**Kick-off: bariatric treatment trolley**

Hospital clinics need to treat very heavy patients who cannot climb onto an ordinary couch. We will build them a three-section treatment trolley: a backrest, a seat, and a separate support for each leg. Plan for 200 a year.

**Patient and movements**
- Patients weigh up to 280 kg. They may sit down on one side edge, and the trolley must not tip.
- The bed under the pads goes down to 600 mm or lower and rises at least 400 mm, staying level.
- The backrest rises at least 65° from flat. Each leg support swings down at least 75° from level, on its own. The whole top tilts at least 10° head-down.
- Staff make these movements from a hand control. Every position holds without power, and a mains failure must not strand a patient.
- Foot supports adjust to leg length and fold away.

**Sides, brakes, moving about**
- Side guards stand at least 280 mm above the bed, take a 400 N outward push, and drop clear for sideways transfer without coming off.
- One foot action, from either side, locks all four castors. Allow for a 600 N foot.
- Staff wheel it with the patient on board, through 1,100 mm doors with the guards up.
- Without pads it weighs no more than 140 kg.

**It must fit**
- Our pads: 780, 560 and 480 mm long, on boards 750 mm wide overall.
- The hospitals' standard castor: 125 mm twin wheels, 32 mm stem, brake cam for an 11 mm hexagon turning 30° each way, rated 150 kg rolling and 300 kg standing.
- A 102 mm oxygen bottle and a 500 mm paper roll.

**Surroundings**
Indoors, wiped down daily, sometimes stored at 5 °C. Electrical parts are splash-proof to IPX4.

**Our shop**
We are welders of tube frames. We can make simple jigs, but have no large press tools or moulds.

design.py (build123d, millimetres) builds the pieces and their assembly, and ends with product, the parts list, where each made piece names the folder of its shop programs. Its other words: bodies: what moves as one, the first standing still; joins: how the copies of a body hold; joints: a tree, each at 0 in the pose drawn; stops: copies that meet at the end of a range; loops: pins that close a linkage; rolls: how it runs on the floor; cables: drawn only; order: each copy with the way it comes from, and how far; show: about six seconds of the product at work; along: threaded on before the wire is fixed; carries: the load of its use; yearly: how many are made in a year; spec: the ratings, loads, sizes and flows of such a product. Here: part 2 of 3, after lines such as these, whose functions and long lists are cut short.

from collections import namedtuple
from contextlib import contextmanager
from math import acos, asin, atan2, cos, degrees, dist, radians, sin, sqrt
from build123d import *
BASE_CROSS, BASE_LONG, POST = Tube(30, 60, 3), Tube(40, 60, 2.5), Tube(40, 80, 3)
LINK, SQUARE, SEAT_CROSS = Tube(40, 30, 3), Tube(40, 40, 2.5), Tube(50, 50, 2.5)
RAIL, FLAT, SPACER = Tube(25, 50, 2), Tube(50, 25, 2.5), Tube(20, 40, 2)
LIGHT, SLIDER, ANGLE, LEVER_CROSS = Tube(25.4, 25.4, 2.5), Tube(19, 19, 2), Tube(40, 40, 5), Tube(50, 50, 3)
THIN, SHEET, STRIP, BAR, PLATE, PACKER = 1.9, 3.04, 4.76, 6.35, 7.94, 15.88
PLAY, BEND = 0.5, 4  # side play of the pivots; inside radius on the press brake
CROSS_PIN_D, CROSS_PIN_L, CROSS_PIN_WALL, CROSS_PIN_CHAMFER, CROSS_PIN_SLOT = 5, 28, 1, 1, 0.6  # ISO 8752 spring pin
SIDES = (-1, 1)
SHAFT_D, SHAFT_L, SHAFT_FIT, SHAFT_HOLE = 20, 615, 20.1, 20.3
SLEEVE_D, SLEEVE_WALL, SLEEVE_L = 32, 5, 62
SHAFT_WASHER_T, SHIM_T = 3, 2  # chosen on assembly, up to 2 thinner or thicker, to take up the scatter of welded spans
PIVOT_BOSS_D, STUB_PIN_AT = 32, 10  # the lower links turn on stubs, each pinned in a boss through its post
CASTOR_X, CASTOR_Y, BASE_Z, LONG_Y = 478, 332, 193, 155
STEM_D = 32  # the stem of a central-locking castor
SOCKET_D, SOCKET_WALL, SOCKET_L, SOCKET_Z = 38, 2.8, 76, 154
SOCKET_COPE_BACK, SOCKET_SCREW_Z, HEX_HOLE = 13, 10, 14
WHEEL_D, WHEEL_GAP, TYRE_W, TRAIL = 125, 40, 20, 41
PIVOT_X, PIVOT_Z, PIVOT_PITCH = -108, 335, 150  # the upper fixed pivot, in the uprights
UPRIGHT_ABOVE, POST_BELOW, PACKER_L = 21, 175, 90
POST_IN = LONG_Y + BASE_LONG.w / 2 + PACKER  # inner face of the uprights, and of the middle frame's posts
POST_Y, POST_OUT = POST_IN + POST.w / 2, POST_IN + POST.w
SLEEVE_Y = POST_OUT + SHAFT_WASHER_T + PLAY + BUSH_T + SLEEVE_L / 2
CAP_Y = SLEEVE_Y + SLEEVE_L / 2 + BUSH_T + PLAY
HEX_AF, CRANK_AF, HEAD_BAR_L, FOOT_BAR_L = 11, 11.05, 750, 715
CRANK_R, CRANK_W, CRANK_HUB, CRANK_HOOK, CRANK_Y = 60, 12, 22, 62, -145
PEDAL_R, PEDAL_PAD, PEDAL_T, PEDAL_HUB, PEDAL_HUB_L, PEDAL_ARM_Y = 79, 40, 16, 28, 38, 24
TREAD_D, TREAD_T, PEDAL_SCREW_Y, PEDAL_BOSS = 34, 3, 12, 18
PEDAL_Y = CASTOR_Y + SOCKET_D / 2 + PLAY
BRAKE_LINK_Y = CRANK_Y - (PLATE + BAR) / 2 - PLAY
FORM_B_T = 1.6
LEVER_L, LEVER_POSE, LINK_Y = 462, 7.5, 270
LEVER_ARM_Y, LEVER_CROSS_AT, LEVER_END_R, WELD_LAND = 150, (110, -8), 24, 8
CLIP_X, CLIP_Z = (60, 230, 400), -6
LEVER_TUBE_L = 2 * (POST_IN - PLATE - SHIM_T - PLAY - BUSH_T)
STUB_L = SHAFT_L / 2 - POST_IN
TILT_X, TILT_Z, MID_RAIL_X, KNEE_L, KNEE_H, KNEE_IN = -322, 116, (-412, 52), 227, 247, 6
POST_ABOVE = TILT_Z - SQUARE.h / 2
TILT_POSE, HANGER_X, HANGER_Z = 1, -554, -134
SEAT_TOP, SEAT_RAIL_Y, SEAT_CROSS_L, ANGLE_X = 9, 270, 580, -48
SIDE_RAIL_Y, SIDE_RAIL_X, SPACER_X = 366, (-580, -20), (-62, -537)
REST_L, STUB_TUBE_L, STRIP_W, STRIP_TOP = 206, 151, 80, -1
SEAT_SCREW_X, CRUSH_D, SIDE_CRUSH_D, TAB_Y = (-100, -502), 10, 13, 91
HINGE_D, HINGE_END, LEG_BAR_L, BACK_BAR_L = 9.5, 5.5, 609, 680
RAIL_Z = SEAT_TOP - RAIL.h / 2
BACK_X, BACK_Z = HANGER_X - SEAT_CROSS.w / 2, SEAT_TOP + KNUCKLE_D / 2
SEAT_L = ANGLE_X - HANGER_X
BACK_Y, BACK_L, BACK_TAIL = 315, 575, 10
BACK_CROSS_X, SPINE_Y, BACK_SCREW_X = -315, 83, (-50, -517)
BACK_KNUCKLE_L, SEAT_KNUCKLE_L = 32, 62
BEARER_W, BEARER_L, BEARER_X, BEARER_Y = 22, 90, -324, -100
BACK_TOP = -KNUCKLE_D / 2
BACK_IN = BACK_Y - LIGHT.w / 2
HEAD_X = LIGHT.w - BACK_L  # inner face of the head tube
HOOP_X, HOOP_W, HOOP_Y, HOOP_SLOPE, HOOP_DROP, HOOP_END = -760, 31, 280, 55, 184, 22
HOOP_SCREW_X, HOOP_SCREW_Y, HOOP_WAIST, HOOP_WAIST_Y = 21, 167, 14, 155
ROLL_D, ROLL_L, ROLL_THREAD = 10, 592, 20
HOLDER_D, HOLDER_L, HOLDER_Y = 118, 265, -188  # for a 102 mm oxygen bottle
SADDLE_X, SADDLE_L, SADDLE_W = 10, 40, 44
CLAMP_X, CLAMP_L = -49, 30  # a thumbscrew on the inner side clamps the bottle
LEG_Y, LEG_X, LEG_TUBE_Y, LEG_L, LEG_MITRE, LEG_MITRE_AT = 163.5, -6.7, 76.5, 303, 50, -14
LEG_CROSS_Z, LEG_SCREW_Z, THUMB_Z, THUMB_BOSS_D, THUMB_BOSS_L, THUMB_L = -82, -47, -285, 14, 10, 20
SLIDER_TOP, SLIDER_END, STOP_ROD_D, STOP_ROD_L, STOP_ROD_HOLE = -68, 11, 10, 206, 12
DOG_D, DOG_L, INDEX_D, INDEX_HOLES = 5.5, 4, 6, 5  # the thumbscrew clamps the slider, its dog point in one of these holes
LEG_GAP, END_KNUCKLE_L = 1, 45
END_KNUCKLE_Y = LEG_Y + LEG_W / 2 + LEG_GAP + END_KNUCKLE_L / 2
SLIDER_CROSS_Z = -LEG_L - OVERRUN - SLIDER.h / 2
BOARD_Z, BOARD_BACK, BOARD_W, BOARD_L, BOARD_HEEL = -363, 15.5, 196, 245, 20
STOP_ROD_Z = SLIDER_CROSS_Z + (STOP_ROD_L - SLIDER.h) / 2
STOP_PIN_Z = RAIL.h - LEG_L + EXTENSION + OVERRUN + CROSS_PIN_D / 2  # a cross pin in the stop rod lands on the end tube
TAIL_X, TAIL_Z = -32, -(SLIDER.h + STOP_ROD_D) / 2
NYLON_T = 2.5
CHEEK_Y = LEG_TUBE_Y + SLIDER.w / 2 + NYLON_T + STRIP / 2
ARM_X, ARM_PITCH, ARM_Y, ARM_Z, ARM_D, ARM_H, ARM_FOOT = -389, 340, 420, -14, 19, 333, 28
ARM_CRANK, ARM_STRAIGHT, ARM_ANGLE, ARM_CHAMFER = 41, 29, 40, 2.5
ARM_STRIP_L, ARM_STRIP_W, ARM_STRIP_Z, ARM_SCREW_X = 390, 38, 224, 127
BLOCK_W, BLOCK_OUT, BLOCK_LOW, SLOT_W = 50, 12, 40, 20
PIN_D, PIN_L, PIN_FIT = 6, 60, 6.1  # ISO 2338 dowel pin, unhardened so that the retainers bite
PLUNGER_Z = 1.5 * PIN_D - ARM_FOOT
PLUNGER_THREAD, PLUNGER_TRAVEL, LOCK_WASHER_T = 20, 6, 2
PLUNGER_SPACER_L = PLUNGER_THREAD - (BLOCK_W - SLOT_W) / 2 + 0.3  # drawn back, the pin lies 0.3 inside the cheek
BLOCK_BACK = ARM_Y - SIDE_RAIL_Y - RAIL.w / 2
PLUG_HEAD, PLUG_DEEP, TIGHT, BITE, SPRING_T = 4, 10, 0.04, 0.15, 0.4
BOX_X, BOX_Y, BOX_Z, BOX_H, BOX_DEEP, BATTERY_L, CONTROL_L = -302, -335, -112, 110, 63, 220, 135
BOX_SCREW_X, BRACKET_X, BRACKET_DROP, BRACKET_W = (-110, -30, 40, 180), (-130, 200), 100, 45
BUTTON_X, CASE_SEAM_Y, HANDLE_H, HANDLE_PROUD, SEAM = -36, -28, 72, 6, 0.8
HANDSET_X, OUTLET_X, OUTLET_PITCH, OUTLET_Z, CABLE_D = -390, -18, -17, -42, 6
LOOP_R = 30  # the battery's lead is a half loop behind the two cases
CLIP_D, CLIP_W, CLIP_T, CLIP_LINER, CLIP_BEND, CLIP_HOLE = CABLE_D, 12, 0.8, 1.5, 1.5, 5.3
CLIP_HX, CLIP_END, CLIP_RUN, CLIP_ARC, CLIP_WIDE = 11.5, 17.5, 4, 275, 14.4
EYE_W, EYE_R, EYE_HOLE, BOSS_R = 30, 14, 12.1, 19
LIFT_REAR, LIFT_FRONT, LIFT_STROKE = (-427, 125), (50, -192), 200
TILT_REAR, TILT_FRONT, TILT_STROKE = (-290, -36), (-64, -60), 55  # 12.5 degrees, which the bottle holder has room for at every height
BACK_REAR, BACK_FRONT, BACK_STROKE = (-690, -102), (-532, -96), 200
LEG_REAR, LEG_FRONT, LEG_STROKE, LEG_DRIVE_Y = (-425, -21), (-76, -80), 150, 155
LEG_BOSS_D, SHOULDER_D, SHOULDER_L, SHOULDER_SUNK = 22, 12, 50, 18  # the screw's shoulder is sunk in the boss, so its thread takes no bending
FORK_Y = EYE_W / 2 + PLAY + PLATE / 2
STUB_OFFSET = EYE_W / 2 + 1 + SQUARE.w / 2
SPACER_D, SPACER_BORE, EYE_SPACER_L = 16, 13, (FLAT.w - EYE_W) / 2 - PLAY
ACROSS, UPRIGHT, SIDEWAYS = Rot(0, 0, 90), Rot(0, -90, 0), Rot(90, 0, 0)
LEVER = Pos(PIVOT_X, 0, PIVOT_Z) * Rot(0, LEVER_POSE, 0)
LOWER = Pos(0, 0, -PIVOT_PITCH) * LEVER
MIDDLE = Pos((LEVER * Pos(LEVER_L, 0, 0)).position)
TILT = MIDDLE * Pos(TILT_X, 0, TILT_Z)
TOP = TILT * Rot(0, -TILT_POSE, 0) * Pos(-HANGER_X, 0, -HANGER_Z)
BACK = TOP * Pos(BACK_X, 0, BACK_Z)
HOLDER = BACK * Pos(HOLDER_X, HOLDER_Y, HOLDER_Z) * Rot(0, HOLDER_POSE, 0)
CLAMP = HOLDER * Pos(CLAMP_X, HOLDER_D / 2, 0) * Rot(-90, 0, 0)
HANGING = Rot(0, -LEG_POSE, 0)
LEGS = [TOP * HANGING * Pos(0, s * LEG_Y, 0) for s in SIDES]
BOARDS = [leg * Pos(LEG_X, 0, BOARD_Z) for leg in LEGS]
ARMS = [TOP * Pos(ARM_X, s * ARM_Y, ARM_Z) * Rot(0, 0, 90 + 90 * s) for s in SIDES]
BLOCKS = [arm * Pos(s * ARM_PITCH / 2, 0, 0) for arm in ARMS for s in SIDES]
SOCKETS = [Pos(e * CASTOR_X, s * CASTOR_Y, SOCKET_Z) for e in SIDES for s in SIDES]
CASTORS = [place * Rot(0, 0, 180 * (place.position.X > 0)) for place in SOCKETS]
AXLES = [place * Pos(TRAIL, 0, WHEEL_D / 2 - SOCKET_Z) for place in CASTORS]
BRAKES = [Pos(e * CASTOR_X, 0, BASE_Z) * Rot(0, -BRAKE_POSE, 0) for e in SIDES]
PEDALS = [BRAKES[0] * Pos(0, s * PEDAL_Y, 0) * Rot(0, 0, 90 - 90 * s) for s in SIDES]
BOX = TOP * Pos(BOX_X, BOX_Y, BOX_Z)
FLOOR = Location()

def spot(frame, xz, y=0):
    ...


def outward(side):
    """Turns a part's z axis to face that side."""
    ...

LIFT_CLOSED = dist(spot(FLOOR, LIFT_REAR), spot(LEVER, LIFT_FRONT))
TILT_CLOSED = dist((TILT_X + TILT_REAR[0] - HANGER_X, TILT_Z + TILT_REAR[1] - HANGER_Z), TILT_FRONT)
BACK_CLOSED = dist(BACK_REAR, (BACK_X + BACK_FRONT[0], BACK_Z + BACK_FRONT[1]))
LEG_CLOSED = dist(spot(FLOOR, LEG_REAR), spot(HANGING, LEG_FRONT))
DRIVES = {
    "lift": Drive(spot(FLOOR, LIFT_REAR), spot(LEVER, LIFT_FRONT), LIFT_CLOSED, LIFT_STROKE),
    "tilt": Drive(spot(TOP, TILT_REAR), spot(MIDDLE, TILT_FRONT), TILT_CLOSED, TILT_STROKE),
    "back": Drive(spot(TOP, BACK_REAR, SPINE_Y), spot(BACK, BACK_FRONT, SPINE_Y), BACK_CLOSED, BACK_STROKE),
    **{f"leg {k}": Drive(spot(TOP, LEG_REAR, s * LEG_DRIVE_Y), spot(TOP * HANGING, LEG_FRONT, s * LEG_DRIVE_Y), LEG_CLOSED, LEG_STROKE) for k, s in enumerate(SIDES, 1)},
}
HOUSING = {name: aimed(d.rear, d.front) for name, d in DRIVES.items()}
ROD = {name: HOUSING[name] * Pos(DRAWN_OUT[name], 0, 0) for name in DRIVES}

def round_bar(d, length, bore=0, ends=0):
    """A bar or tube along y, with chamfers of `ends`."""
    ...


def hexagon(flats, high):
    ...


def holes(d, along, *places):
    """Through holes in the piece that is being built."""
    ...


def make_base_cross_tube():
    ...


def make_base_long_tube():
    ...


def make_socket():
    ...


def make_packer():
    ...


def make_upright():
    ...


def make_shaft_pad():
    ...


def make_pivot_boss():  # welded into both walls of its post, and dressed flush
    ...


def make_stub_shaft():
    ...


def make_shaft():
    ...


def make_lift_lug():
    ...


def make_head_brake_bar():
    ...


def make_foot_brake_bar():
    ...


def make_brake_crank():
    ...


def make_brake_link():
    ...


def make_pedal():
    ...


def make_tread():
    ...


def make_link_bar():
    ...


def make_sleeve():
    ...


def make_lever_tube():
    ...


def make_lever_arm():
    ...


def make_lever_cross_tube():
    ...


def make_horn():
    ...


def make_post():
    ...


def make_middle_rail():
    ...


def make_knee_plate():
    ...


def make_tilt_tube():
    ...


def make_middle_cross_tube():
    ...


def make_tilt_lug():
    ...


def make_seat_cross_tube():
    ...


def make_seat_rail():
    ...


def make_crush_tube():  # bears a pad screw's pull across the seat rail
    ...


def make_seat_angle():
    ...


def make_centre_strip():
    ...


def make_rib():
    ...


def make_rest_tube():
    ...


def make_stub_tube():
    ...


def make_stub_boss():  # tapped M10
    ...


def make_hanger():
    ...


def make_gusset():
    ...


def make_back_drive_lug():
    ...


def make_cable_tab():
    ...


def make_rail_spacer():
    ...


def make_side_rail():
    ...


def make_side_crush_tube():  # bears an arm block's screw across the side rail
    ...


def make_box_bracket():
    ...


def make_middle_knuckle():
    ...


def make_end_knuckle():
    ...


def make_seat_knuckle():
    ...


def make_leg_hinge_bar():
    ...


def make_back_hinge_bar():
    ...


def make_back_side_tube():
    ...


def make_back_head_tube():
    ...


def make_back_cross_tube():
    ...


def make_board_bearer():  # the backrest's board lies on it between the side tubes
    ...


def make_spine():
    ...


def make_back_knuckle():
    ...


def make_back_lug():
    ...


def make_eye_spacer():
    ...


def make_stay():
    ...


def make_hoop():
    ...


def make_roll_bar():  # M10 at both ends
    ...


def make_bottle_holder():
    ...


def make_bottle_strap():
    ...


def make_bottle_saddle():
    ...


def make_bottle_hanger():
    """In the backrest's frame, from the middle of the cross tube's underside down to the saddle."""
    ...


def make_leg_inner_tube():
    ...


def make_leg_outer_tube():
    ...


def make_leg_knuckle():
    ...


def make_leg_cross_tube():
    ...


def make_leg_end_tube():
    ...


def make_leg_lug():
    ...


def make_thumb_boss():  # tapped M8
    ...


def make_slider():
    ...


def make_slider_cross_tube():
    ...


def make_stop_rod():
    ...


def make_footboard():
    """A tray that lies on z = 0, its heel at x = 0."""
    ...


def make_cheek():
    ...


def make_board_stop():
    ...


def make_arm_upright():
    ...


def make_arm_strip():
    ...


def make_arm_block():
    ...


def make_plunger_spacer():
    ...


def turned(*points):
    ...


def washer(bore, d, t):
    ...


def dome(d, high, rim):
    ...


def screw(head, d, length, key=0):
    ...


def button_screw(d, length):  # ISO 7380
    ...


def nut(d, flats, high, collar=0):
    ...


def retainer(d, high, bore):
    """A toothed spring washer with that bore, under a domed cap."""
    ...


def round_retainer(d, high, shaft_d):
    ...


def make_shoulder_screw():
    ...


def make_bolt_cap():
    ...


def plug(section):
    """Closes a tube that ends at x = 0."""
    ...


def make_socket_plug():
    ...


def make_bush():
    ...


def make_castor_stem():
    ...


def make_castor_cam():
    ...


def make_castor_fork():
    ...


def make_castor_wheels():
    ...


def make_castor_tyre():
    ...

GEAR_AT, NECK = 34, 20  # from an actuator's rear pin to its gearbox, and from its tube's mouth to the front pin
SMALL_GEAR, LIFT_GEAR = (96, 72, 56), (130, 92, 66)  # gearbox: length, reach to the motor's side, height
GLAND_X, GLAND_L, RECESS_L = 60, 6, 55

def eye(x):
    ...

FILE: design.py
def actuator_housing(closed, nose, tube_d, rod_d, gear):
    """Rear eye, gearbox with the motor and its cable gland at -y, snout and tube."""
    length, reach, high = gear
    with BuildPart() as housing:
        with BuildSketch(Plane.YZ.offset(GEAR_AT)):
            with Locations((high / 2 - 2, 0)):
                RectangleRounded(reach + high / 2 - 2, high, 12, align=(Align.MAX, Align.CENTER))
        extrude(amount=length)
        chamfer(housing.faces().filter_by(Axis.X).edges(), 6)
        with BuildSketch(Plane.YZ.offset(GEAR_AT + 6)) as snout:
            Rectangle(high - 8, high - 8)
            chamfer(snout.vertices(), 10)
        extrude(amount=nose - GEAR_AT - 6)
        flank, back = high / 2 - 4, GEAR_AT + length
        if nose > back + RECESS_L:  # a long snout has a bevelled nose with sunk screws, and a recess in each flank
            chamfer(housing.faces().sort_by(Axis.X)[-1].edges(), 4)
            with Locations(*[(nose - 10, s * (flank - 14), z * flank) for s in SIDES for z in SIDES]):
                Cylinder(3, 8, mode=Mode.SUBTRACT)
            with Locations(*[(nose - 12 - RECESS_L / 2, s * flank, 0) for s in SIDES]):
                Box(RECESS_L, 4, flank - 4, mode=Mode.SUBTRACT)
        with Locations(*[(GEAR_AT + length / 2, y, high / 2) for y in (flank - 14, 16 - reach)]):  # the gearbox's screws
            Hole(2, 4)
        for y, start, end in ((-reach, GEAR_AT, back), (flank + 2, GEAR_AT, back), (-flank, back, nose), (flank, back, nose)):  # the seam between its halves
            with Locations(((start + end) / 2, y, 0)):
                Box(end - start, 2 * SEAM, SEAM, mode=Mode.SUBTRACT)
        with Locations((GLAND_X, -reach, 0)):
            add(round_bar(12, 2 * GLAND_L))
        add(eye(0))
        Box(GEAR_AT, EYE_W - 2, 2 * EYE_R - 4, align=(Align.MIN, Align.CENTER, Align.CENTER))
        with BuildSketch(Plane.YZ.offset(nose)):
            Circle(tube_d / 2)
        extrude(amount=closed - NECK - tube_d / 2 - nose)
        with BuildSketch(Plane.YZ.offset(GEAR_AT + 10)):
            Circle(rod_d / 2 + 0.1)
        extrude(amount=closed, mode=Mode.SUBTRACT)
        holes(EYE_HOLE, Axis.Y, (0, 0, 0))
    return housing.part


def actuator_rod(closed, rod_d):
    with BuildPart() as rod:
        with BuildSketch(Plane.YZ.offset(GEAR_AT + 10)):
            Circle(rod_d / 2)
        extrude(amount=closed - GEAR_AT - 10)
        add(eye(closed))
        holes(EYE_HOLE, Axis.Y, (closed, 0, 0))
    return rod.part


def make_plunger_body():
    with BuildPart() as body:
        add(screw(hexagon(14, 7), 12, PLUNGER_THREAD))
        Hole(PIN_FIT / 2)
    return body.part


def make_plunger():
    tip, r = -PLUNGER_THREAD - PLUNGER_TRAVEL, PIN_D / 2
    with BuildPart() as plunger:
        add(turned((0, tip), (r - 0.5, tip), (r, tip + 0.5), (r, 7.3), (7.5, 7.3), (7.5, 16), (12.5, 21), (12.5, 28), (0, 31.3)))
        fillet(plunger.edges().filter_by(GeomType.CIRCLE).sort_by(SortBy.RADIUS)[-2:], 3)
    return plunger.part


def make_arm_pin():
    r, end = PIN_D / 2, PIN_D / 10
    return turned((0, 0), (r - end, 0), (r, end), (r, PIN_L - end), (r - end, PIN_L), (0, PIN_L))


def make_spring_pin():
    with BuildPart() as pin:
        with Locations((0, 0, -CROSS_PIN_L / 2)):
            Cylinder(CROSS_PIN_D / 2, CROSS_PIN_L)
            chamfer(pin.edges().filter_by(GeomType.CIRCLE), CROSS_PIN_CHAMFER, 0.5 * CROSS_PIN_WALL)
            Cylinder(CROSS_PIN_D / 2 - CROSS_PIN_WALL, CROSS_PIN_L, mode=Mode.SUBTRACT)
        with Locations((0, -CROSS_PIN_D / 2, -CROSS_PIN_L / 2)):
            Box(CROSS_PIN_SLOT, CROSS_PIN_D, CROSS_PIN_L, mode=Mode.SUBTRACT)
    return pin.part


def thumbscrew(length):
    return screw(turned((0, 0), (8, 0), (8, 12), (15, 12), (15, 17.5), (14.5, 18), (0, 18)), 8, length)


def make_dog_point_thumbscrew():
    with BuildPart() as part:
        add(thumbscrew(THUMB_L))
        add(Pos(0, 0, -THUMB_L) * washer(DOG_D, 9, DOG_L), mode=Mode.SUBTRACT)
    return part.part


def make_clip_band():
    r, b = CLIP_D / 2 + CLIP_LINER + CLIP_T / 2, CLIP_BEND + CLIP_T / 2  # to the middle of the band: the loop, the upper leg's bend
    zl, zu = r + CLIP_T / 2, 1.5 * CLIP_T + 0.2
    fall = asin((zl - zu - b) / (r + b))
    xb = (r + b) * cos(fall)
    deg = degrees(fall)
    with BuildPart() as band:
        with BuildLine(Plane.XZ) as path:
            Line((CLIP_END, CLIP_T / 2), (0, CLIP_T / 2))
            CenterArc((0, zl), r, -90, -270 - deg)
            CenterArc((xb, zu + b), b, 180 - deg, 90 + deg)
            Line((xb, zu), (CLIP_END, zu))
        with BuildSketch(Plane(origin=(CLIP_END, 0, CLIP_T / 2), x_dir=(0, 1, 0), z_dir=(-1, 0, 0))):
            Rectangle(CLIP_W, CLIP_T)
        sweep(path=path.line)
        with Locations((CLIP_HX, 0)):
            Cylinder(CLIP_HOLE / 2, 10, mode=Mode.SUBTRACT)
        fillet(band.edges().filter_by(Axis.Z).group_by(Axis.X)[-1], 0.4 * CLIP_W)  # the legs' rounded ends
    return band.part


def make_clip_liner():
    r = CLIP_D / 2 + CLIP_LINER  # the band's inside
    zl = r + CLIP_T
    with BuildPart() as liner:
        with BuildSketch(Plane.YZ) as channel:  # a channel that grips the band's edges
            with Locations((0, (CLIP_T + CLIP_LINER - 0.8) / 2)):
                Rectangle(CLIP_WIDE, CLIP_T + CLIP_LINER + 0.8)
            with Locations((0, CLIP_T / 2)):
                Rectangle(CLIP_W + 0.1, CLIP_T + 0.1, mode=Mode.SUBTRACT)
            with Locations((0, -0.5)):
                Rectangle(CLIP_W - 4, 1.2, mode=Mode.SUBTRACT)
        extrude(amount=CLIP_RUN)
        revolve(channel.sketch, axis=Axis((0, 0, zl), (0, 1, 0)), revolution_arc=CLIP_ARC)
        split(bisect_by=Plane.XY)  # the screw presses the lips flat on the face below
    return liner.part


def make_star_wheel():
    with BuildPart() as wheel:
        with BuildSketch(Plane.XY.offset(12)) as star:
            Circle(28)
            with PolarLocations(29, 4, start_angle=10):
                Circle(15, mode=Mode.SUBTRACT)
            fillet(star.vertices(), 4)
        extrude(amount=11)
        fillet(wheel.faces().sort_by(Axis.Z)[-1].edges(), 3)
        Cylinder(9, 12, align=(Align.CENTER, Align.CENTER, Align.MIN))
        Cylinder(ROLL_D / 2, 2 * 18, mode=Mode.SUBTRACT)
    return wheel.part


def unit_case(start, end):
    """A length of the case that battery and control box share, with its back on y = 0 and two M6 inserts in it."""
    h, panel = BOX_H / 2, BOX_H / 4
    with BuildPart() as case:
        with BuildSketch(Plane.YZ.offset(start)):
            half = [(0, h), (CASE_SEAM_Y, h), (7 - BOX_DEEP, h - 3), (-BOX_DEEP, panel)]
            Polygon(*half, *[(y, -z) for y, z in reversed(half)], align=None)
        extrude(amount=end - start)
        with BuildSketch(Plane.XZ.offset(-CASE_SEAM_Y)):  # the seam between its halves
            with Locations(((start + end) / 2, 0)):
                Rectangle(end - start, BOX_H)
                Rectangle(end - start - 2 * SEAM, BOX_H - 2 * SEAM, mode=Mode.SUBTRACT)
        extrude(amount=-SEAM, mode=Mode.SUBTRACT)
        with Locations(((start + end) / 2, -BOX_DEEP, 0)):
            Box(end - start - 12, 1.6, 2 * panel - 4, mode=Mode.SUBTRACT)
        with Locations(*[Pos(x, 0, 0) * outward(1) for x in BOX_SCREW_X if start < x < end]):
            Hole(3, 12)
    return case.part


def make_battery():
    with BuildPart() as battery:
        add(unit_case(PLAY, BATTERY_L))
        with BuildSketch():  # its release handle, between two slits
            Polygon((BATTERY_L - 4, 0), (BATTERY_L - 4, 2 - BOX_DEEP), (BATTERY_L + HANDLE_PROUD, 2 - BOX_DEEP), (BATTERY_L, 0), align=None)
        extrude(amount=HANDLE_H / 2, both=True)
        with Locations(*[(BATTERY_L, 0, s * (HANDLE_H / 2 + 1)) for s in SIDES]):
            Box(16, 2 * BOX_DEEP, 2, mode=Mode.SUBTRACT)
        with Locations((OUTLET_X + 2 * LOOP_R, 0, OUTLET_Z)):  # gland of its lead
            add(round_bar(12, 2 * GLAND_L))
    return battery.part


def make_control_box():
    with BuildPart() as box:
        add(unit_case(-CONTROL_L, 0))
        with BuildSketch(Plane.XZ.offset(BOX_DEEP)):
            with Locations((-98, 0)):
                Rectangle(17, 26)  # charge display
            with Locations((-72, -7), (-72, 7)):
                Circle(2.5)  # lamps
        extrude(amount=-2.5, mode=Mode.SUBTRACT)
        with BuildSketch(Plane.XZ.offset(BOX_DEEP - 1)):
            with Locations((BUTTON_X, 0)):
                Circle(15)
        extrude(amount=9)
        with Locations(*[(OUTLET_X + k * OUTLET_PITCH, 0, OUTLET_Z) for k in range(7)]):  # sealed plugs
            add(round_bar(12, 2 * GLAND_L))
        with Locations((-CONTROL_L, CASE_SEAM_Y / 2, 0)):  # IEC 60320 C18 mains inlet
            Box(2 * 15.5, 16.5, 24.5, mode=Mode.SUBTRACT)
    return box.part


def make_stop_button():
    return dome(28, 11, 8)


def make_handset():
    with BuildPart() as handset:
        with BuildSketch():
            RectangleRounded(160, 42, 12)
        extrude(amount=18)
        fillet(handset.faces().sort_by(Axis.Z)[-1].edges(), 4)
        with Locations((0, 0, 18)):
            with GridLocations(26, 16, 5, 2):  # up and down for each motor
                Cylinder(6, 2)
    return handset.part

# ======== Places that several kinds of copies share
# Actuator bolts: pin, half the width over the fork
BOLTS = [(Pos(p), FORK_Y + PLATE / 2) for p in (*DRIVES["lift"][:2], *DRIVES["tilt"][:2], DRIVES["back"].rear, DRIVES["leg 1"].front, DRIVES["leg 2"].front)]
BOLTS.append((Pos(DRIVES["back"].front), FLAT.w / 2 + PLATE))
# Pad screws, each seat under its repair washer
SEAT_SCREWS = [TOP * Pos(x, s * SEAT_RAIL_Y, SEAT_TOP - RAIL.h) for x in SEAT_SCREW_X for s in SIDES]
FRAME_SCREWS = [BACK * Pos(x, s * BACK_Y, BACK_TOP - LIGHT.h) for x in BACK_SCREW_X for s in SIDES]

FRAME_SCREWS += [leg * Pos(LEG_X - LIGHT.h / 2, s * LEG_TUBE_Y, LEG_SCREW_Z) * Rot(0, 90, 0) for leg in LEGS for s in SIDES]
ARM_STRIPS = [arm * place for arm in ARMS for place in (Pos(0, -ARM_CRANK, ARM_H + BAR / 2), Pos(0, (ARM_D + BAR) / 2 - ARM_CRANK, ARM_STRIP_Z) * outward(1))]
ARM_SCREWS = [strip * Pos(s * ARM_SCREW_X, 0, -BAR / 2) for strip in ARM_STRIPS for s in SIDES]
HOOP_SCREWS = [BACK * Pos(HOOP_X + HOOP_SCREW_X, s * HOOP_SCREW_Y, BACK_TOP - SHEET - PLATE) for s in SIDES]
PAD_SCREWS = [(place, grip) for places, grip in ((SEAT_SCREWS, RAIL.h), (FRAME_SCREWS, LIGHT.h), (ARM_SCREWS, BAR), (HOOP_SCREWS, PLATE + SHEET)) for place in places]
REPAIR_T, KEEPER_T = 1.5, 1
UNDER = Pos(0, 0, -REPAIR_T) * Rot(180, 0, 0)
# The five main pivots, the link bars between them, and every sleeve
PIVOTS = [Pos(LEVER.position), MIDDLE, Pos(LOWER.position), MIDDLE * Pos(0, 0, -PIVOT_PITCH), TILT]
LINKS = [frame * Pos(LEVER_L / 2, s * LINK_Y, 0) for frame in (LEVER, LOWER) for s in SIDES]
CLIPS = [LEVER * Pos(x, -LEVER_ARM_Y - BAR / 2, CLIP_Z + CLIP_HX) * SIDEWAYS * Rot(0, 0, -90) for x in CLIP_X]
CLIP_SCREWS = [place * Pos(CLIP_HX, 0, 2 * CLIP_T + 0.2) for place in CLIPS]
SLEEVES = [pivot * Pos(0, s * SLEEVE_Y, 0) for pivot in PIVOTS for s in SIDES]
STUB_SEATS = [pivot * Rot(0, 0, 90 - 90 * s) * Pos(0, POST_IN, 0) for pivot in PIVOTS[2:4] for s in SIDES]
CRANK_PINS = [Pos(spot(bar, (0, -CRANK_R))) for bar in BRAKES]
BOARD_PINS = [board * Pos(0, s * LEG_TUBE_Y, 0) * outward(s) for board in BOARDS for s in SIDES]
THUMBS = [leg * Pos(LEG_X, s * LEG_TUBE_Y, THUMB_Z) * Rot(0, -90, 0) for leg, s in zip(LEGS, SIDES)]
STUBS = [TOP * Pos(HANGER_X, s * LEG_DRIVE_Y + STUB_OFFSET, LEG_REAR[1]) for s in SIDES]
RESTS = [TOP * Pos(HANGER_X - SEAT_CROSS.w, s * SEAT_RAIL_Y, SEAT_TOP - SQUARE.h / 2) for s in SIDES]
PLUNGERS = [block * Pos(-BLOCK_W / 2 - PLUNGER_SPACER_L, 0, PLUNGER_Z) * Rot(0, -90, 0) for block in BLOCKS]
BLOCK_SCREWS = [block * Pos(0, BLOCK_BACK + RAIL.w, RAIL_Z - ARM_Z) * outward(1) for block in BLOCKS]
TURNED = Rot(0, 0, 180)


def each(part, places):
    return [place * part for place in places]


def both_sides(frame, y):
    """On a frame's y axis, facing out at both sides."""
    return [frame * Pos(0, s * y, 0) * outward(s) for s in SIDES]


def fork(pin, y=FORK_Y):
    return [pin * Pos(0, s * y, 0) * SIDEWAYS for s in SIDES]


def at_pin(frame, xz, y=0):
    return frame * Pos(xz[0], y, xz[1])


if __name__ == "__main__":
    form_b = washer(13, 24, FORM_B_T)
    assembly = Compound(children=[
        *each(make_base_cross_tube(), [Pos(e * CASTOR_X, 0, BASE_Z) * Rot(0, 90 + 90 * e, 0) * ACROSS for e in SIDES]),  # Base cross tube
        *each(make_base_long_tube(), [Pos(0, s * LONG_Y, BASE_Z) for s in SIDES]),  # Base long tube
        *each(make_socket(), SOCKETS),  # Socket
        *each(make_packer(), fork(Pos(PIVOT_X, 0, BASE_Z), POST_IN - PACKER / 2)),  # Packer
        *each(make_upright(), [PIVOTS[0] * Pos(0, s * POST_Y, 0) * UPRIGHT for s in SIDES]),  # Upright
        *each(make_shaft_pad(), [place for pivot in PIVOTS[:2] for place in fork(pivot, POST_IN - PLATE / 2)]),  # Shaft pad
        *each(make_pivot_boss(), [seat * Pos(0, POST.w / 2, 0) for seat in STUB_SEATS]),  # Pivot boss
        *each(make_stub_shaft(), [seat * Pos(0, STUB_L / 2, 0) for seat in STUB_SEATS]),  # Stub shaft
        *each(make_spring_pin(), [seat * Pos(0, STUB_PIN_AT, CROSS_PIN_L / 2) for seat in STUB_SEATS] + [leg * Pos(LEG_X + CROSS_PIN_L / 2, 0, STOP_PIN_Z) * ACROSS * SIDEWAYS for leg in LEGS]),  # Spring pin
        *each(make_lift_lug(), fork(at_pin(FLOOR, LIFT_REAR))),  # Lift lug
        *each(make_socket_plug(), [place * Pos(0, 0, SOCKET_L) for place in SOCKETS]),  # Socket plug
        *each(make_castor_stem(), CASTORS),  # Castor stem
        *each(make_castor_cam(), [bar * Pos(0, s * CASTOR_Y, 0) for bar in BRAKES for s in SIDES]),  # Castor cam
        *each(make_castor_fork(), CASTORS),  # Castor fork
        *each(make_castor_wheels(), [axle * SIDEWAYS for axle in AXLES]),  # Castor wheels
        *each(make_castor_tyre(), [place for axle in AXLES for place in both_sides(axle, WHEEL_GAP / 2)]),  # Castor tyre
        *each(button_screw(6, 12), [place * Pos(e * SOCKET_D / 2, 0, SOCKET_SCREW_Z) * Rot(0, 90 * e, 0) for place in SOCKETS for e in SIDES]),  # Castor screw
        BRAKES[0] * Pos(0, HEAD_BAR_L / 2, 0) * SIDEWAYS * make_head_brake_bar(),  # Head brake bar-1
        BRAKES[1] * Pos(0, FOOT_BAR_L / 2, 0) * SIDEWAYS * make_foot_brake_bar(),  # Foot brake bar-1
        *each(make_brake_crank(), [bar * Pos(0, CRANK_Y, 0) * turn * SIDEWAYS for bar, turn in zip(BRAKES, (FLOOR, TURNED))]),  # Brake crank
        CRANK_PINS[0] * Pos(CASTOR_X, BRAKE_LINK_Y, 0) * SIDEWAYS * make_brake_link(),  # Brake link-1
        *each(button_screw(8, 25), [pin * Pos(0, BRAKE_LINK_Y - BAR / 2 - 0.3, 0) * outward(-1) for pin in CRANK_PINS]),  # Link screw
        *each(nut(8, 13, 6.8, 2.4), [pin * Pos(0, CRANK_Y + PLATE / 2, 0) * outward(1) for pin in CRANK_PINS]),  # Link nut
        *each(make_pedal(), PEDALS),  # Pedal
        *each(make_tread(), [pedal * Pos(e * PEDAL_R, PEDAL_ARM_Y, PEDAL_T / 2 + 1 - TREAD_T / 2) for pedal in PEDALS for e in SIDES]),  # Tread
        *each(turned((0, 0), (0, -10), (2.4, -10), (3, -9.4), (3, 0)), [pedal * Pos(0, PEDAL_SCREW_Y, -HEX_AF / 2 - 10) * Rot(180, 0, 0) for pedal in PEDALS]),  # Pedal screw
        *each(form_b, both_sides(BRAKES[1], PEDAL_Y)),  # Brake bar washer
        *each(retainer(23, 8.5, hexagon(HEX_AF - 2 * BITE, SPRING_T)), both_sides(BRAKES[1], PEDAL_Y + FORM_B_T)),  # Brake bar retainer
        *each(make_link_bar(), LINKS),  # Link bar
        *each(make_sleeve(), SLEEVES),  # Sleeve
        *each(make_lever_tube(), PIVOTS[:2]),  # Lever tube
        *each(make_lever_arm(), fork(LEVER, LEVER_ARM_Y)),  # Lever arm
        at_pin(LEVER, LEVER_CROSS_AT) * ACROSS * make_lever_cross_tube(),  # Lever cross tube-1
        *each(make_horn(), fork(at_pin(LEVER, LEVER_CROSS_AT))),  # Horn
        *each(make_clip_band(), CLIPS),  # Clip band
        *each(make_clip_liner(), CLIPS),  # Clip liner
        *each(washer(5.3, 10, 1), CLIP_SCREWS),  # Clip washer
        *each(button_screw(5, 8), [place * Pos(0, 0, 1) for place in CLIP_SCREWS]),  # Clip screw
        *each(make_bush(), [place for frame, length in [(sleeve, SLEEVE_L) for sleeve in SLEEVES] + [(pivot, LEVER_TUBE_L) for pivot in PIVOTS[:2]] for place in both_sides(frame, length / 2)]),  # Bush
        *each(make_shaft(), [PIVOTS[0], PIVOTS[1], TILT]),  # Shaft
        *each(washer(20.1, 28, SHIM_T), [place for pivot in PIVOTS[:2] for place in both_sides(pivot, POST_IN - PLATE - SHIM_T)]),  # Shim
        *each(washer(21, 37, SHAFT_WASHER_T), [place for pivot in PIVOTS for place in both_sides(pivot, POST_OUT)]),  # Shaft washer
        *each(round_retainer(33, 11.5, SHAFT_D), [place for pivot in PIVOTS for place in both_sides(pivot, CAP_Y)]),  # Shaft retainer
        *each(make_post(), [MIDDLE * Pos(0, s * POST_Y, 0) * UPRIGHT for s in SIDES]),  # Post
        *each(make_knee_plate(), fork(MIDDLE * Pos(-POST.h / 2, 0, POST_ABOVE), POST_IN + KNEE_IN)),  # Knee plate
        *each(make_middle_rail(), [TILT * Pos(0, s * POST_Y, 0) for s in SIDES]),  # Middle rail
        TILT * make_tilt_tube(),  # Tilt tube-1
        MIDDLE * Pos(0, 0, TILT_Z + (SQUARE.h - BASE_LONG.h) / 2) * ACROSS * make_middle_cross_tube(),  # Middle cross tube-1
        *each(make_tilt_lug(), fork(at_pin(MIDDLE, TILT_FRONT))),  # Tilt lug
        *each(plug(POST), [PIVOTS[0] * Pos(0, s * POST_Y, UPRIGHT_ABOVE) * UPRIGHT for s in SIDES]),  # Post plug
        *each(plug(SQUARE), [MIDDLE * Pos(x, s * POST_Y, TILT_Z) * turn for x, turn in zip(MID_RAIL_X, (TURNED, FLOOR)) for s in SIDES]),  # Square plug
        *each(plug(SQUARE), [rest * Pos(-REST_L, 0, 0) * TURNED for rest in RESTS] + [stub * Pos(STUB_TUBE_L, 0, 0) for stub in STUBS]),  # Square plug
        TOP * Pos(BACK_X, 0, RAIL_Z) * ACROSS * make_seat_cross_tube(),  # Seat cross tube-1
        *each(plug(SEAT_CROSS), [TOP * Pos(BACK_X, s * SEAT_CROSS_L / 2, RAIL_Z) * Rot(0, 0, 90 * s) for s in SIDES]),  # Cross tube plug
        *each(make_seat_rail(), [TOP * Pos(HANGER_X, s * SEAT_RAIL_Y, RAIL_Z) for s in SIDES]),  # Seat rail
        *each(make_crush_tube(), [place * Pos(0, 0, RAIL.h / 2) * SIDEWAYS for place in SEAT_SCREWS]),  # Crush tube
        TOP * Pos(ANGLE_X, 0, SEAT_TOP) * ACROSS * Rot(180, 0, 0) * make_seat_angle(),  # Seat angle-1
        TOP * Pos(HANGER_X + SEAT_L / 2, 0, STRIP_TOP - PLATE / 2) * make_centre_strip(),  # Centre strip-1
        *each(make_rib(), fork(at_pin(TOP, TILT_REAR))),  # Rib
        *each(make_rest_tube(), RESTS),  # Rest tube
        *each(make_stub_tube(), STUBS),  # Stub tube
        *each(make_stub_boss(), [stub * Pos(LEG_REAR[0] - HANGER_X, 0, 0) for stub in STUBS]),  # Stub boss
        *each(make_hanger(), [TOP * Pos(HANGER_X, s * SEAT_RAIL_Y, HANGER_Z) * UPRIGHT for s in SIDES]),  # Hanger
        *each(make_gusset(), fork(TOP * Pos(HANGER_X - LINK.h / 2, 0, SEAT_TOP - SEAT_CROSS.h), SEAT_RAIL_Y + 10)),  # Gusset
        *each(make_back_drive_lug(), fork(at_pin(TOP, BACK_REAR, SPINE_Y))),  # Back drive lug
        *each(make_cable_tab(), [TOP * Pos(ANGLE_X + STRIP / 2, s * TAB_Y, SEAT_TOP - ANGLE.h) * ACROSS * SIDEWAYS for s in SIDES]),  # Cable tab
        *each(make_rail_spacer(), [TOP * Pos(x, s * (SEAT_RAIL_Y + SIDE_RAIL_Y) / 2, RAIL_Z) * ACROSS for x in SPACER_X for s in SIDES]),  # Rail spacer
        *each(make_side_rail(), [TOP * Pos(ARM_X, s * SIDE_RAIL_Y, RAIL_Z) for s in SIDES]),  # Side rail
        *each(make_side_crush_tube(), [place * Pos(0, 0, -RAIL.w / 2) * SIDEWAYS for place in BLOCK_SCREWS]),  # Side crush tube
        *each(plug(RAIL), [TOP * Pos(x, s * SIDE_RAIL_Y, RAIL_Z) * turn for x, turn in zip(SIDE_RAIL_X, (TURNED, FLOOR)) for s in SIDES]),  # Rail plug
        BOX * make_box_bracket(),  # Box bracket-1
        TOP * make_middle_knuckle(),  # Middle knuckle-1
        *each(make_end_knuckle(), [TOP * Pos(0, s * END_KNUCKLE_Y, 0) for s in SIDES]),  # End knuckle
        *each(make_seat_knuckle(), [TOP * Pos(BACK_X, s * (BACK_IN - LEG_GAP - SEAT_KNUCKLE_L / 2), BACK_Z) for s in SIDES]),  # Seat knuckle
        TOP * make_leg_hinge_bar(),  # Leg hinge bar-1
        BACK * make_back_hinge_bar(),  # Back hinge bar-1
        *each(round_retainer(19.5, 7.4, HINGE_D), both_sides(TOP, LEG_BAR_L / 2 - HINGE_END) + both_sides(BACK, BACK_BAR_L / 2 - HINGE_END)),  # Hinge retainer
        *each(make_back_side_tube(), [BACK * Pos(0, s * BACK_Y, BACK_TOP - LIGHT.h / 2) for s in SIDES]),  # Back side tube
        *each(plug(LIGHT), [BACK * Pos(-BACK_L, s * BACK_Y, BACK_TOP - LIGHT.h / 2) * TURNED for s in SIDES]),  # Back plug
        BACK * Pos(HEAD_X - LIGHT.w / 2, 0, BACK_TOP - LIGHT.h / 2) * ACROSS * make_back_head_tube(),  # Back head tube-1
        BACK * Pos(BACK_CROSS_X, 0, BACK_TOP - FLAT.h / 2) * ACROSS * make_back_cross_tube(),  # Back cross tube-1
        BACK * Pos(BEARER_X, BEARER_Y, BACK_TOP + THIN / 2) * make_board_bearer(),  # Board bearer-1
        BACK * Pos(HEAD_X, SPINE_Y, BACK_TOP - FLAT.h / 2) * make_spine(),  # Spine-1
        *each(make_back_knuckle(), [BACK * Pos(0, s * (BACK_IN + BACK_KNUCKLE_L / 2), 0) for s in SIDES]),  # Back knuckle

        *each(make_back_lug(), fork(at_pin(BACK, BACK_FRONT, SPINE_Y), (FLAT.w + PLATE) / 2)),  # Back lug
        *each(make_eye_spacer(), [at_pin(BACK, BACK_FRONT, SPINE_Y + s * (FLAT.w - EYE_SPACER_L) / 2) for s in SIDES]),  # Eye spacer
        *each(make_stay(), [place * Pos(0, 0, PLATE / 2) for place in HOOP_SCREWS]),  # Stay
        BACK * Pos(HOOP_X, 0, BACK_TOP) * make_hoop(),  # Hoop-1
        BACK * Pos(HOOP_X + HOOP_END / 2, 0, BACK_TOP - HOOP_DROP) * make_roll_bar(),  # Roll bar-1
        *each(make_star_wheel(), both_sides(BACK * Pos(HOOP_X + HOOP_END / 2, 0, BACK_TOP - HOOP_DROP), HOOP_Y)),  # Star wheel

        HOLDER * SIDEWAYS * make_bottle_holder(),  # Bottle holder-1
        CLAMP * Pos(0, 0, THUMB_BOSS_L) * thumbscrew(CLAMP_L),  # Bottle screw-1
        HOLDER * Pos((HOLDER_L + SHEET) / 2, 0, 0) * Rot(0, 90, 0) * make_bottle_strap(),  # Bottle strap-1
        HOLDER * Pos(SADDLE_X, 0, (HOLDER_D + STRIP) / 2) * make_bottle_saddle(),  # Bottle saddle-1
        BACK * Pos(BACK_CROSS_X, HOLDER_Y, BACK_TOP - FLAT.h) * SIDEWAYS * make_bottle_hanger(),  # Bottle hanger-1
        *each(make_leg_outer_tube(), [leg * Pos(LEG_X, s * LEG_TUBE_Y, 0) * UPRIGHT for leg, s in zip(LEGS, SIDES)]),  # Leg outer tube
        *each(make_leg_inner_tube(), [leg * Pos(LEG_X, -s * LEG_TUBE_Y, 0) * UPRIGHT for leg, s in zip(LEGS, SIDES)]),  # Leg inner tube
        *each(make_leg_knuckle(), LEGS),  # Leg knuckle
        *each(make_leg_cross_tube(), [leg * Pos(LEG_X, 0, LEG_CROSS_Z) * ACROSS for leg in LEGS]),  # Leg cross tube
        *each(make_leg_end_tube(), [leg * Pos(LEG_X, 0, RAIL.h / 2 - LEG_L) * ACROSS for leg in LEGS]),  # Leg end tube
        *each(make_leg_lug(), [place for s in SIDES for place in fork(at_pin(TOP * HANGING, LEG_FRONT, s * LEG_DRIVE_Y))]),  # Leg lug
        *each(make_thumb_boss(), [place * Pos(0, 0, (LIGHT.h + THUMB_BOSS_L) / 2) * SIDEWAYS for place in THUMBS] + [CLAMP * Pos(0, 0, THUMB_BOSS_L / 2) * SIDEWAYS]),  # Thumb boss
        *each(make_dog_point_thumbscrew(), [place * Pos(0, 0, SLIDER.h / 2 + THUMB_L - DOG_L) for place in THUMBS]),  # Thumbscrew
        *each(make_slider(), [board * Pos(0, s * LEG_TUBE_Y, 0) * UPRIGHT for board in BOARDS for s in SIDES]),  # Slider
        *each(make_slider_cross_tube(), [leg * Pos(LEG_X, 0, SLIDER_CROSS_Z) * ACROSS for leg in LEGS]),  # Slider cross tube
        *each(make_stop_rod(), [leg * Pos(LEG_X, 0, STOP_ROD_Z) * ACROSS * SIDEWAYS for leg in LEGS]),  # Stop rod
        *each(round_retainer(19.5, 7.4, STOP_ROD_D), [leg * Pos(LEG_X, 0, STOP_ROD_Z + STOP_ROD_L / 2 - 4.5) for leg in LEGS]),  # Stop rod cap
        *each(make_footboard(), [board * Pos(BOARD_BACK, 0, -BOARD_HEEL) * TURNED * UPRIGHT for board in BOARDS]),  # Footboard
        *each(make_cheek(), [place for board in BOARDS for place in fork(board, CHEEK_Y)]),  # Cheek
        *each(make_board_stop(), [board * Pos(TAIL_X, 0, TAIL_Z) for board in BOARDS]),  # Board stop
        *each(washer(13, 24, NYLON_T), [pin * Pos(0, 0, SLIDER.w / 2) for pin in BOARD_PINS]),  # Nylon washer
        *each(button_screw(12, 50), [pin * Pos(0, 0, SLIDER.w / 2 + NYLON_T + STRIP + FORM_B_T) for pin in BOARD_PINS]),  # Board screw
        *each(form_b, [pin * Pos(0, 0, z) for pin in BOARD_PINS for z in (SLIDER.w / 2 + NYLON_T + STRIP, -SLIDER.w / 2 - FORM_B_T)]),  # Board washer
        *each(nut(12, 18, 10.8, 3.6), [pin * Rot(180, 0, 0) * Pos(0, 0, SLIDER.w / 2 + FORM_B_T) for pin in BOARD_PINS]),  # Board nut
        *each(make_arm_block(), BLOCKS),  # Arm block
        *each(washer(8.4, 16, FORM_B_T), BLOCK_SCREWS),  # Block washer
        *each(washer(8.1, 14.8, LOCK_WASHER_T), [place * Pos(0, 0, FORM_B_T) for place in BLOCK_SCREWS]),  # Lock washer
        *each(button_screw(8, 40), [place * Pos(0, 0, FORM_B_T + LOCK_WASHER_T) for place in BLOCK_SCREWS]),  # Block screw
        *each(make_plunger_spacer(), [place * Pos(0, 0, -PLUNGER_SPACER_L / 2) * SIDEWAYS for place in PLUNGERS]),  # Plunger spacer
        *each(make_plunger_body(), PLUNGERS),  # Plunger body
        *each(make_plunger(), PLUNGERS),  # Plunger
        *each(make_arm_upright(), BLOCKS),  # Arm upright
        *each(make_arm_strip(), ARM_STRIPS),  # Arm strip
        *each(make_arm_pin(), [block * Pos(PIN_L / 2, 0, 0) * UPRIGHT for block in BLOCKS]),  # Arm pin
        *each(round_retainer(15, 7, PIN_D), [place for block in BLOCKS for place in both_sides(block * ACROSS, BLOCK_W / 2)]),  # Pin retainer
        HOUSING["lift"] * actuator_housing(LIFT_CLOSED, 200, 50, 27, LIFT_GEAR),  # Lift actuator-1
        ROD["lift"] * actuator_rod(LIFT_CLOSED, 27),  # Lift rod-1
        HOUSING["tilt"] * actuator_housing(TILT_CLOSED, 131, 28, 22, SMALL_GEAR),  # Tilt actuator-1
        ROD["tilt"] * actuator_rod(TILT_CLOSED, 22),  # Tilt rod-1
        HOUSING["back"] * actuator_housing(BACK_CLOSED, 243, 30, 22, SMALL_GEAR),  # Back actuator-1
        ROD["back"] * actuator_rod(BACK_CLOSED, 22),  # Back rod-1
        *each(actuator_housing(LEG_CLOSED, 265, 30, 22, SMALL_GEAR), [HOUSING["leg 1"], HOUSING["leg 2"]]),  # Leg actuator
        *each(actuator_rod(LEG_CLOSED, 22), [ROD["leg 1"], ROD["leg 2"]]),  # Leg rod
        *each(screw(hexagon(18, 7.5), 12, 75), [both_sides(pin, y + FORM_B_T)[0] for pin, y in BOLTS[:-1]]),  # Pivot bolt
        *each(screw(hexagon(18, 7.5), 12, 90), [both_sides(pin, y + FORM_B_T)[0] for pin, y in BOLTS[-1:]]),  # Long pivot bolt
        *each(form_b, [place for pin, y in BOLTS for place in both_sides(pin, y)]),  # Pivot washer
        *each(nut(12, 18, 10.8, 3.6), [both_sides(pin, y + FORM_B_T)[1] for pin, y in BOLTS]),  # Pivot nut
        *each(make_bolt_cap(), [place for pin, y in BOLTS for place in both_sides(pin, y + FORM_B_T)]),  # Bolt cap
        *each(make_shoulder_screw(), [both_sides(stub * Pos(LEG_REAR[0] - HANGER_X, 0, 0), SQUARE.w / 2 - SHOULDER_SUNK)[0] for stub in STUBS]),  # Shoulder screw
        BOX * make_battery(),  # Battery-1
        BOX * make_control_box(),  # Control box-1
        BOX * Pos(BUTTON_X, -BOX_DEEP - 8, 0) * outward(-1) * make_stop_button(),  # Stop button-1
        *each(button_screw(6, 12), [BOX * Pos(x, SHEET, 0) * outward(1) for x in BOX_SCREW_X]),  # Box screw
        TOP * Pos(HANDSET_X, SIDE_RAIL_Y + RAIL.w / 2, RAIL_Z - 4) * outward(1) * make_handset(),  # Hand switch-1
        *each(washer(6.4, 20, REPAIR_T), [place * Pos(0, 0, -REPAIR_T) for place, grip in PAD_SCREWS]),  # Repair washer
        *each(button_screw(6, 60), [place * UNDER for place in SEAT_SCREWS]),  # Seat pad screw
        *each(button_screw(6, 40), [place * UNDER for place in FRAME_SCREWS]),  # Frame pad screw
        *each(button_screw(6, 20), [place * UNDER for place in ARM_SCREWS]),  # Arm pad screw
        *each(button_screw(6, 25), [place * UNDER for place in HOOP_SCREWS]),  # Hoop screw
        *each(washer(6, 10, KEEPER_T), [place * Pos(0, 0, grip) for place, grip in PAD_SCREWS[:-2]]),  # Screw retainer
        *each(nut(6, 10, 3), [place * Pos(0, 0, grip) for place, grip in PAD_SCREWS[-2:]]),  # Hoop nut
    ])


# ======== Pieces
PIECES = {}


def made(material, finish, names, **words):
    for name in names.split(", "):
        PIECES[name] = {"folder": name.lower().replace(" ", "_"), "material": material, "finish": finish, **words}


def bought(name, what, material=None, finish=None, **words):
    PIECES[name] = {"bought": what, **({"material": material, "finish": finish} if material else {}), **words}


def thread(d, pitch, start, end, male=False):
    return {"male": male, "d": d, "pitch": pitch, "from": start, "to": end}


S355, S235, STAINLESS = "structural steel S355", "mild steel S235", "stainless steel 304"
CROMO = "alloy steel 42CrMo4"  # bright bar, sold quenched and tempered: yield 750, tensile 1000 MPa
GREY, ZINC, BLACK = "#b4b2ae paint", "zinc steel", "black plastic"
made(S355, GREY, "Base cross tube, Base long tube, Socket, Packer, Upright, Shaft pad, Pivot boss, Lift lug")
made(S355, GREY, "Link bar, Sleeve, Lever tube, Lever arm, Lever cross tube, Horn, Post, Knee plate, Middle rail, Tilt tube, Middle cross tube, Tilt lug")
made(S355, GREY, "Seat cross tube, Seat rail, Seat angle, Centre strip, Rib, Rest tube, Stub tube, Stub boss, Hanger, Gusset, Back drive lug")
made(S355, GREY, "Crush tube, Cable tab, Rail spacer, Side rail, Side crush tube, Middle knuckle, End knuckle, Seat knuckle")
made(S355, GREY, "Back side tube, Back head tube, Back cross tube, Board bearer, Spine, Back knuckle, Back lug, Stay, Hoop, Bottle hanger, Bottle saddle")
made(S355, GREY, "Leg outer tube, Leg inner tube, Leg knuckle, Leg cross tube, Leg end tube, Leg lug, Thumb boss, Cheek, Board stop")
made(S235, GREY, "Box bracket, Bottle holder, Bottle strap, Footboard")
made(S355, ZINC, "Slider, Slider cross tube, Stop rod, Brake crank, Brake link")
made(S355, ZINC, "Roll bar", threads=[thread(10, 1.5, [0, s * ROLL_L / 2, 0], [0, s * (ROLL_L / 2 - ROLL_THREAD), 0], True) for s in SIDES])
made("steel C45", ZINC, "Leg hinge bar, Back hinge bar")
made(CROMO, ZINC, "Shaft, Head brake bar, Foot brake bar, Stub shaft")
made(STAINLESS, "stainless steel", "Arm upright, Arm strip")
made("aluminium 6061-T6", "black paint", "Arm block")
made("aluminium 6061-T6", "aluminium", "Eye spacer, Plunger spacer")
made("aluminium A356", GREY, "Pedal")
made("rubber EPDM", "black rubber", "Tread")

CASTOR = "central-locking twin-wheel castor 125, stem 32, cam for hexagon 11 with detents and end stops at 30 degrees each way, 150 kg rolling, 300 kg standing"
bought("Castor stem", CASTOR, "zinc steel", "#d8d8d6 plastic", grams=450, threads=[thread(6, 1, [s * STEM_D / 2, 0, SOCKET_SCREW_Z], [s * 4, 0, SOCKET_SCREW_Z]) for s in SIDES])
bought("Castor cam", CASTOR, "steel", ZINC, grams=30)
bought("Castor fork", CASTOR, "PA6-GF30", "#d8d8d6 plastic", grams=420)
bought("Castor wheels", CASTOR, "PA6", "#a8a8a8 plastic", grams=330)
bought("Castor tyre", CASTOR, "polyurethane", "#4f7f96 plastic", grams=85)
for part, rating, grams in (("Lift", "12000 N, stroke 200", 4200), ("Tilt", f"6000 N, stroke 80 with its outer end switch set at {TILT_STROKE}", 1300), ("Back", "6000 N, stroke 200", 1700), ("Leg", "6000 N, stroke 150", 1500)):
    actuator = f"electric linear actuator 24 V, {rating}, self-locking, with end switches and position feedback, IPX4"
    bought(f"{part} actuator", actuator, "aluminium and PA6", "#d8d8d6 plastic", grams=grams)
    bought(f"{part} rod", actuator, "stainless steel", "chrome", grams=grams // 4)
CONTROL = "actuator control box 230 V to 24 V 360 W, five channels with set limits, no leg hanging below a set bed height, mains inlet, 3 A fuse, thermal cut-out, charger and stop button, double insulated, IPX4"
inserts = [thread(6, 1, [x, 0, 0], [x, -12, 0]) for x in BOX_SCREW_X]
bought("Control box", CONTROL, "ABS V0", "#c4c4c4 plastic", grams=1500, threads=inserts[:2])
bought("Stop button", CONTROL, "ABS V0", "#b01015 plastic", grams=8)
bought("Battery", "lead battery pack 24 V 1.2 Ah, fused, plugs into the control box", "ABS V0", "#c4c4c4 plastic", grams=1600, threads=inserts[2:])
bought("Hand switch", "hand switch 24 V, ten hold-to-run buttons, with a 30 N magnet in its back, IPX4", "ABS", "#c4c4c4 plastic", grams=140)
PLUNGER = "index plunger M12x1.5, pin 6, travel 6, with rest position"
bought("Plunger body", PLUNGER, "zinc steel", "blackened steel", grams=16, threads=[thread(12, 1.5, [0, 0, -1], [0, 0, -PLUNGER_THREAD], True)])
bought("Plunger", PLUNGER, "hardened steel pin with a PA6 knob", BLACK, grams=16)
bought("Spring pin", "slotted spring pin ISO 8752 5 x 28, heavy duty, 17.54 kN", "spring steel", "blackened steel")
bought("Arm pin", f"ISO2338 {PIN_D}x{PIN_L}", STAINLESS, "stainless steel")
bought("Shim", "shim ring 20 x 28 x 2, steel, DIN 988", "steel", ZINC)
# A nylon washer keeps each pad screw captive; it slips when the screw is driven into its pad, and beds into the board
bought("Screw retainer", "threaded nylon retaining washer M6, 10 x 1", "PA6", BLACK, threads=[thread(6, 1, [0, 0, 0], [0, 0, KEEPER_T])])
bought("Lock washer", "spring lock washer M8, DIN 127 B, 8.1 x 14.8 x 2", "spring steel", ZINC)
CLIP = "P-clip 6 mm, band 12 wide, rubber-lined steel, M5"
bought("Clip band", CLIP, "zinc steel", ZINC, grams=4.4)
bought("Clip liner", CLIP, "rubber", "black rubber", grams=0.7, flexible=True)
bought("Thumbscrew", "thumbscrew M8 x 20, dog point 5.5 x 4, head 30", "steel", "blackened steel", threads=[thread(8, 1.25, [0, 0, 0], [0, 0, DOG_L - THUMB_L], True)])
bought("Bottle screw", "knurled thumb screw M8 x 30, with collar and nylon tip, head 30 x 18", "steel", "blackened steel", threads=[thread(8, 1.25, [0, 0, 0], [0, 0, -CLAMP_L], True)])
for name, length in (("Pivot bolt", 75), ("Long pivot bolt", 90)):  # the eyes turn on the plain shank
    bought(name, f"hexagon bolt ISO 4014 M12x{length}, 10.9", "alloy steel", ZINC, threads=[thread(12, 1.75, [0, 0, 30 - length], [0, 0, -length], True)])
bought("Star wheel", "star handwheel 56, M10 female", "PA6-GF30 with a steel bush", "#c4c4c4 plastic", grams=35, threads=[thread(10, 1.5, [0, 0, 0], [0, 0, 18])])
bought("Shoulder screw", "hexagon-head shoulder screw 12 x 50, M10, 10.9", "alloy steel", "blackened steel", threads=[thread(10, 1.5, [0, 0, -3], [0, 0, -16], True)])
bought("Board screw", "dome-head socket screw M12x50, 10.9", "alloy steel", ZINC, threads=[thread(12, 1.75, [0, 0, 0], [0, 0, -50], True)])
bought("Bush", "flanged plain bush 20 x 23 x 21.5, flange 30, plastic", "PA6", "dark grey plastic")
bought("Shaft washer", "NYLON M20", "PA6", BLACK)
bought("Bolt cap", "domed cover cap for M12 hexagon", "polyethylene", BLACK)
for name, size in {"Socket": "38 round", "Post": "80 x 40", "Square": "40 x 40", "Cross tube": "50 x 50", "Rail": "50 x 25", "Back": "25.4 x 25.4"}.items():
    bought(f"{name} plug", f"ribbed tube end plug {size}", "polyethylene", BLACK)
for name, size in {"Shaft retainer": 20, "Brake bar retainer": 12, "Stop rod cap": 10, "Hinge retainer": 9.5, "Pin retainer": 6}.items():
    bought(name, f"domed push-on retainer {size} mm", "spring steel", "chrome", flexible=True)
for name, size in {"Brake bar": "M12 form B, 24 x 1.6", "Pivot": "M12 form B, 24 x 1.6", "Board": "M12 form B, 24 x 1.6", "Repair": "M6 penny, 20 x 1.5"}.items():
    bought(f"{name} washer", f"plain washer {size}", "steel", ZINC)
for name, standard in {
    "Castor screw": "ISO7380 M6x12", "Link screw": "ISO7380 M8x25", "Link nut": "ISO7040 M8", "Pedal screw": "ISO4026 M6x10",
    "Nylon washer": "NYLON M12", "Board nut": "ISO7040 M12", "Block washer": "ISO7089 M8", "Block screw": "ISO7380 M8x40",
    "Clip washer": "ISO7089 M5", "Clip screw": "ISO7380 M5x8", "Pivot nut": "ISO7040 M12",
    "Box screw": "ISO7380 M6x12", "Seat pad screw": "ISO7380 M6x60", "Frame pad screw": "ISO7380 M6x40", "Arm pad screw": "ISO7380 M6x20",
    "Hoop screw": "ISO7380 M6x25", "Hoop nut": "ISO4035 M6",
}.items():
    bought(name, standard)


# ======== Order of assembly, with each copy's body and joins. Steel is MIG welded, the arms TIG
# Each frame is welded, deburred and coated before its bushes, plugs and screws go in; the order lists these steps together
# Screws in tapped holes are set with threadlocker, except the thumbscrews; it is not listed as a join
ORDER, JOINS, BODIES, JOINTS, LOOPS, STOPS = [], [], {}, [], [], []
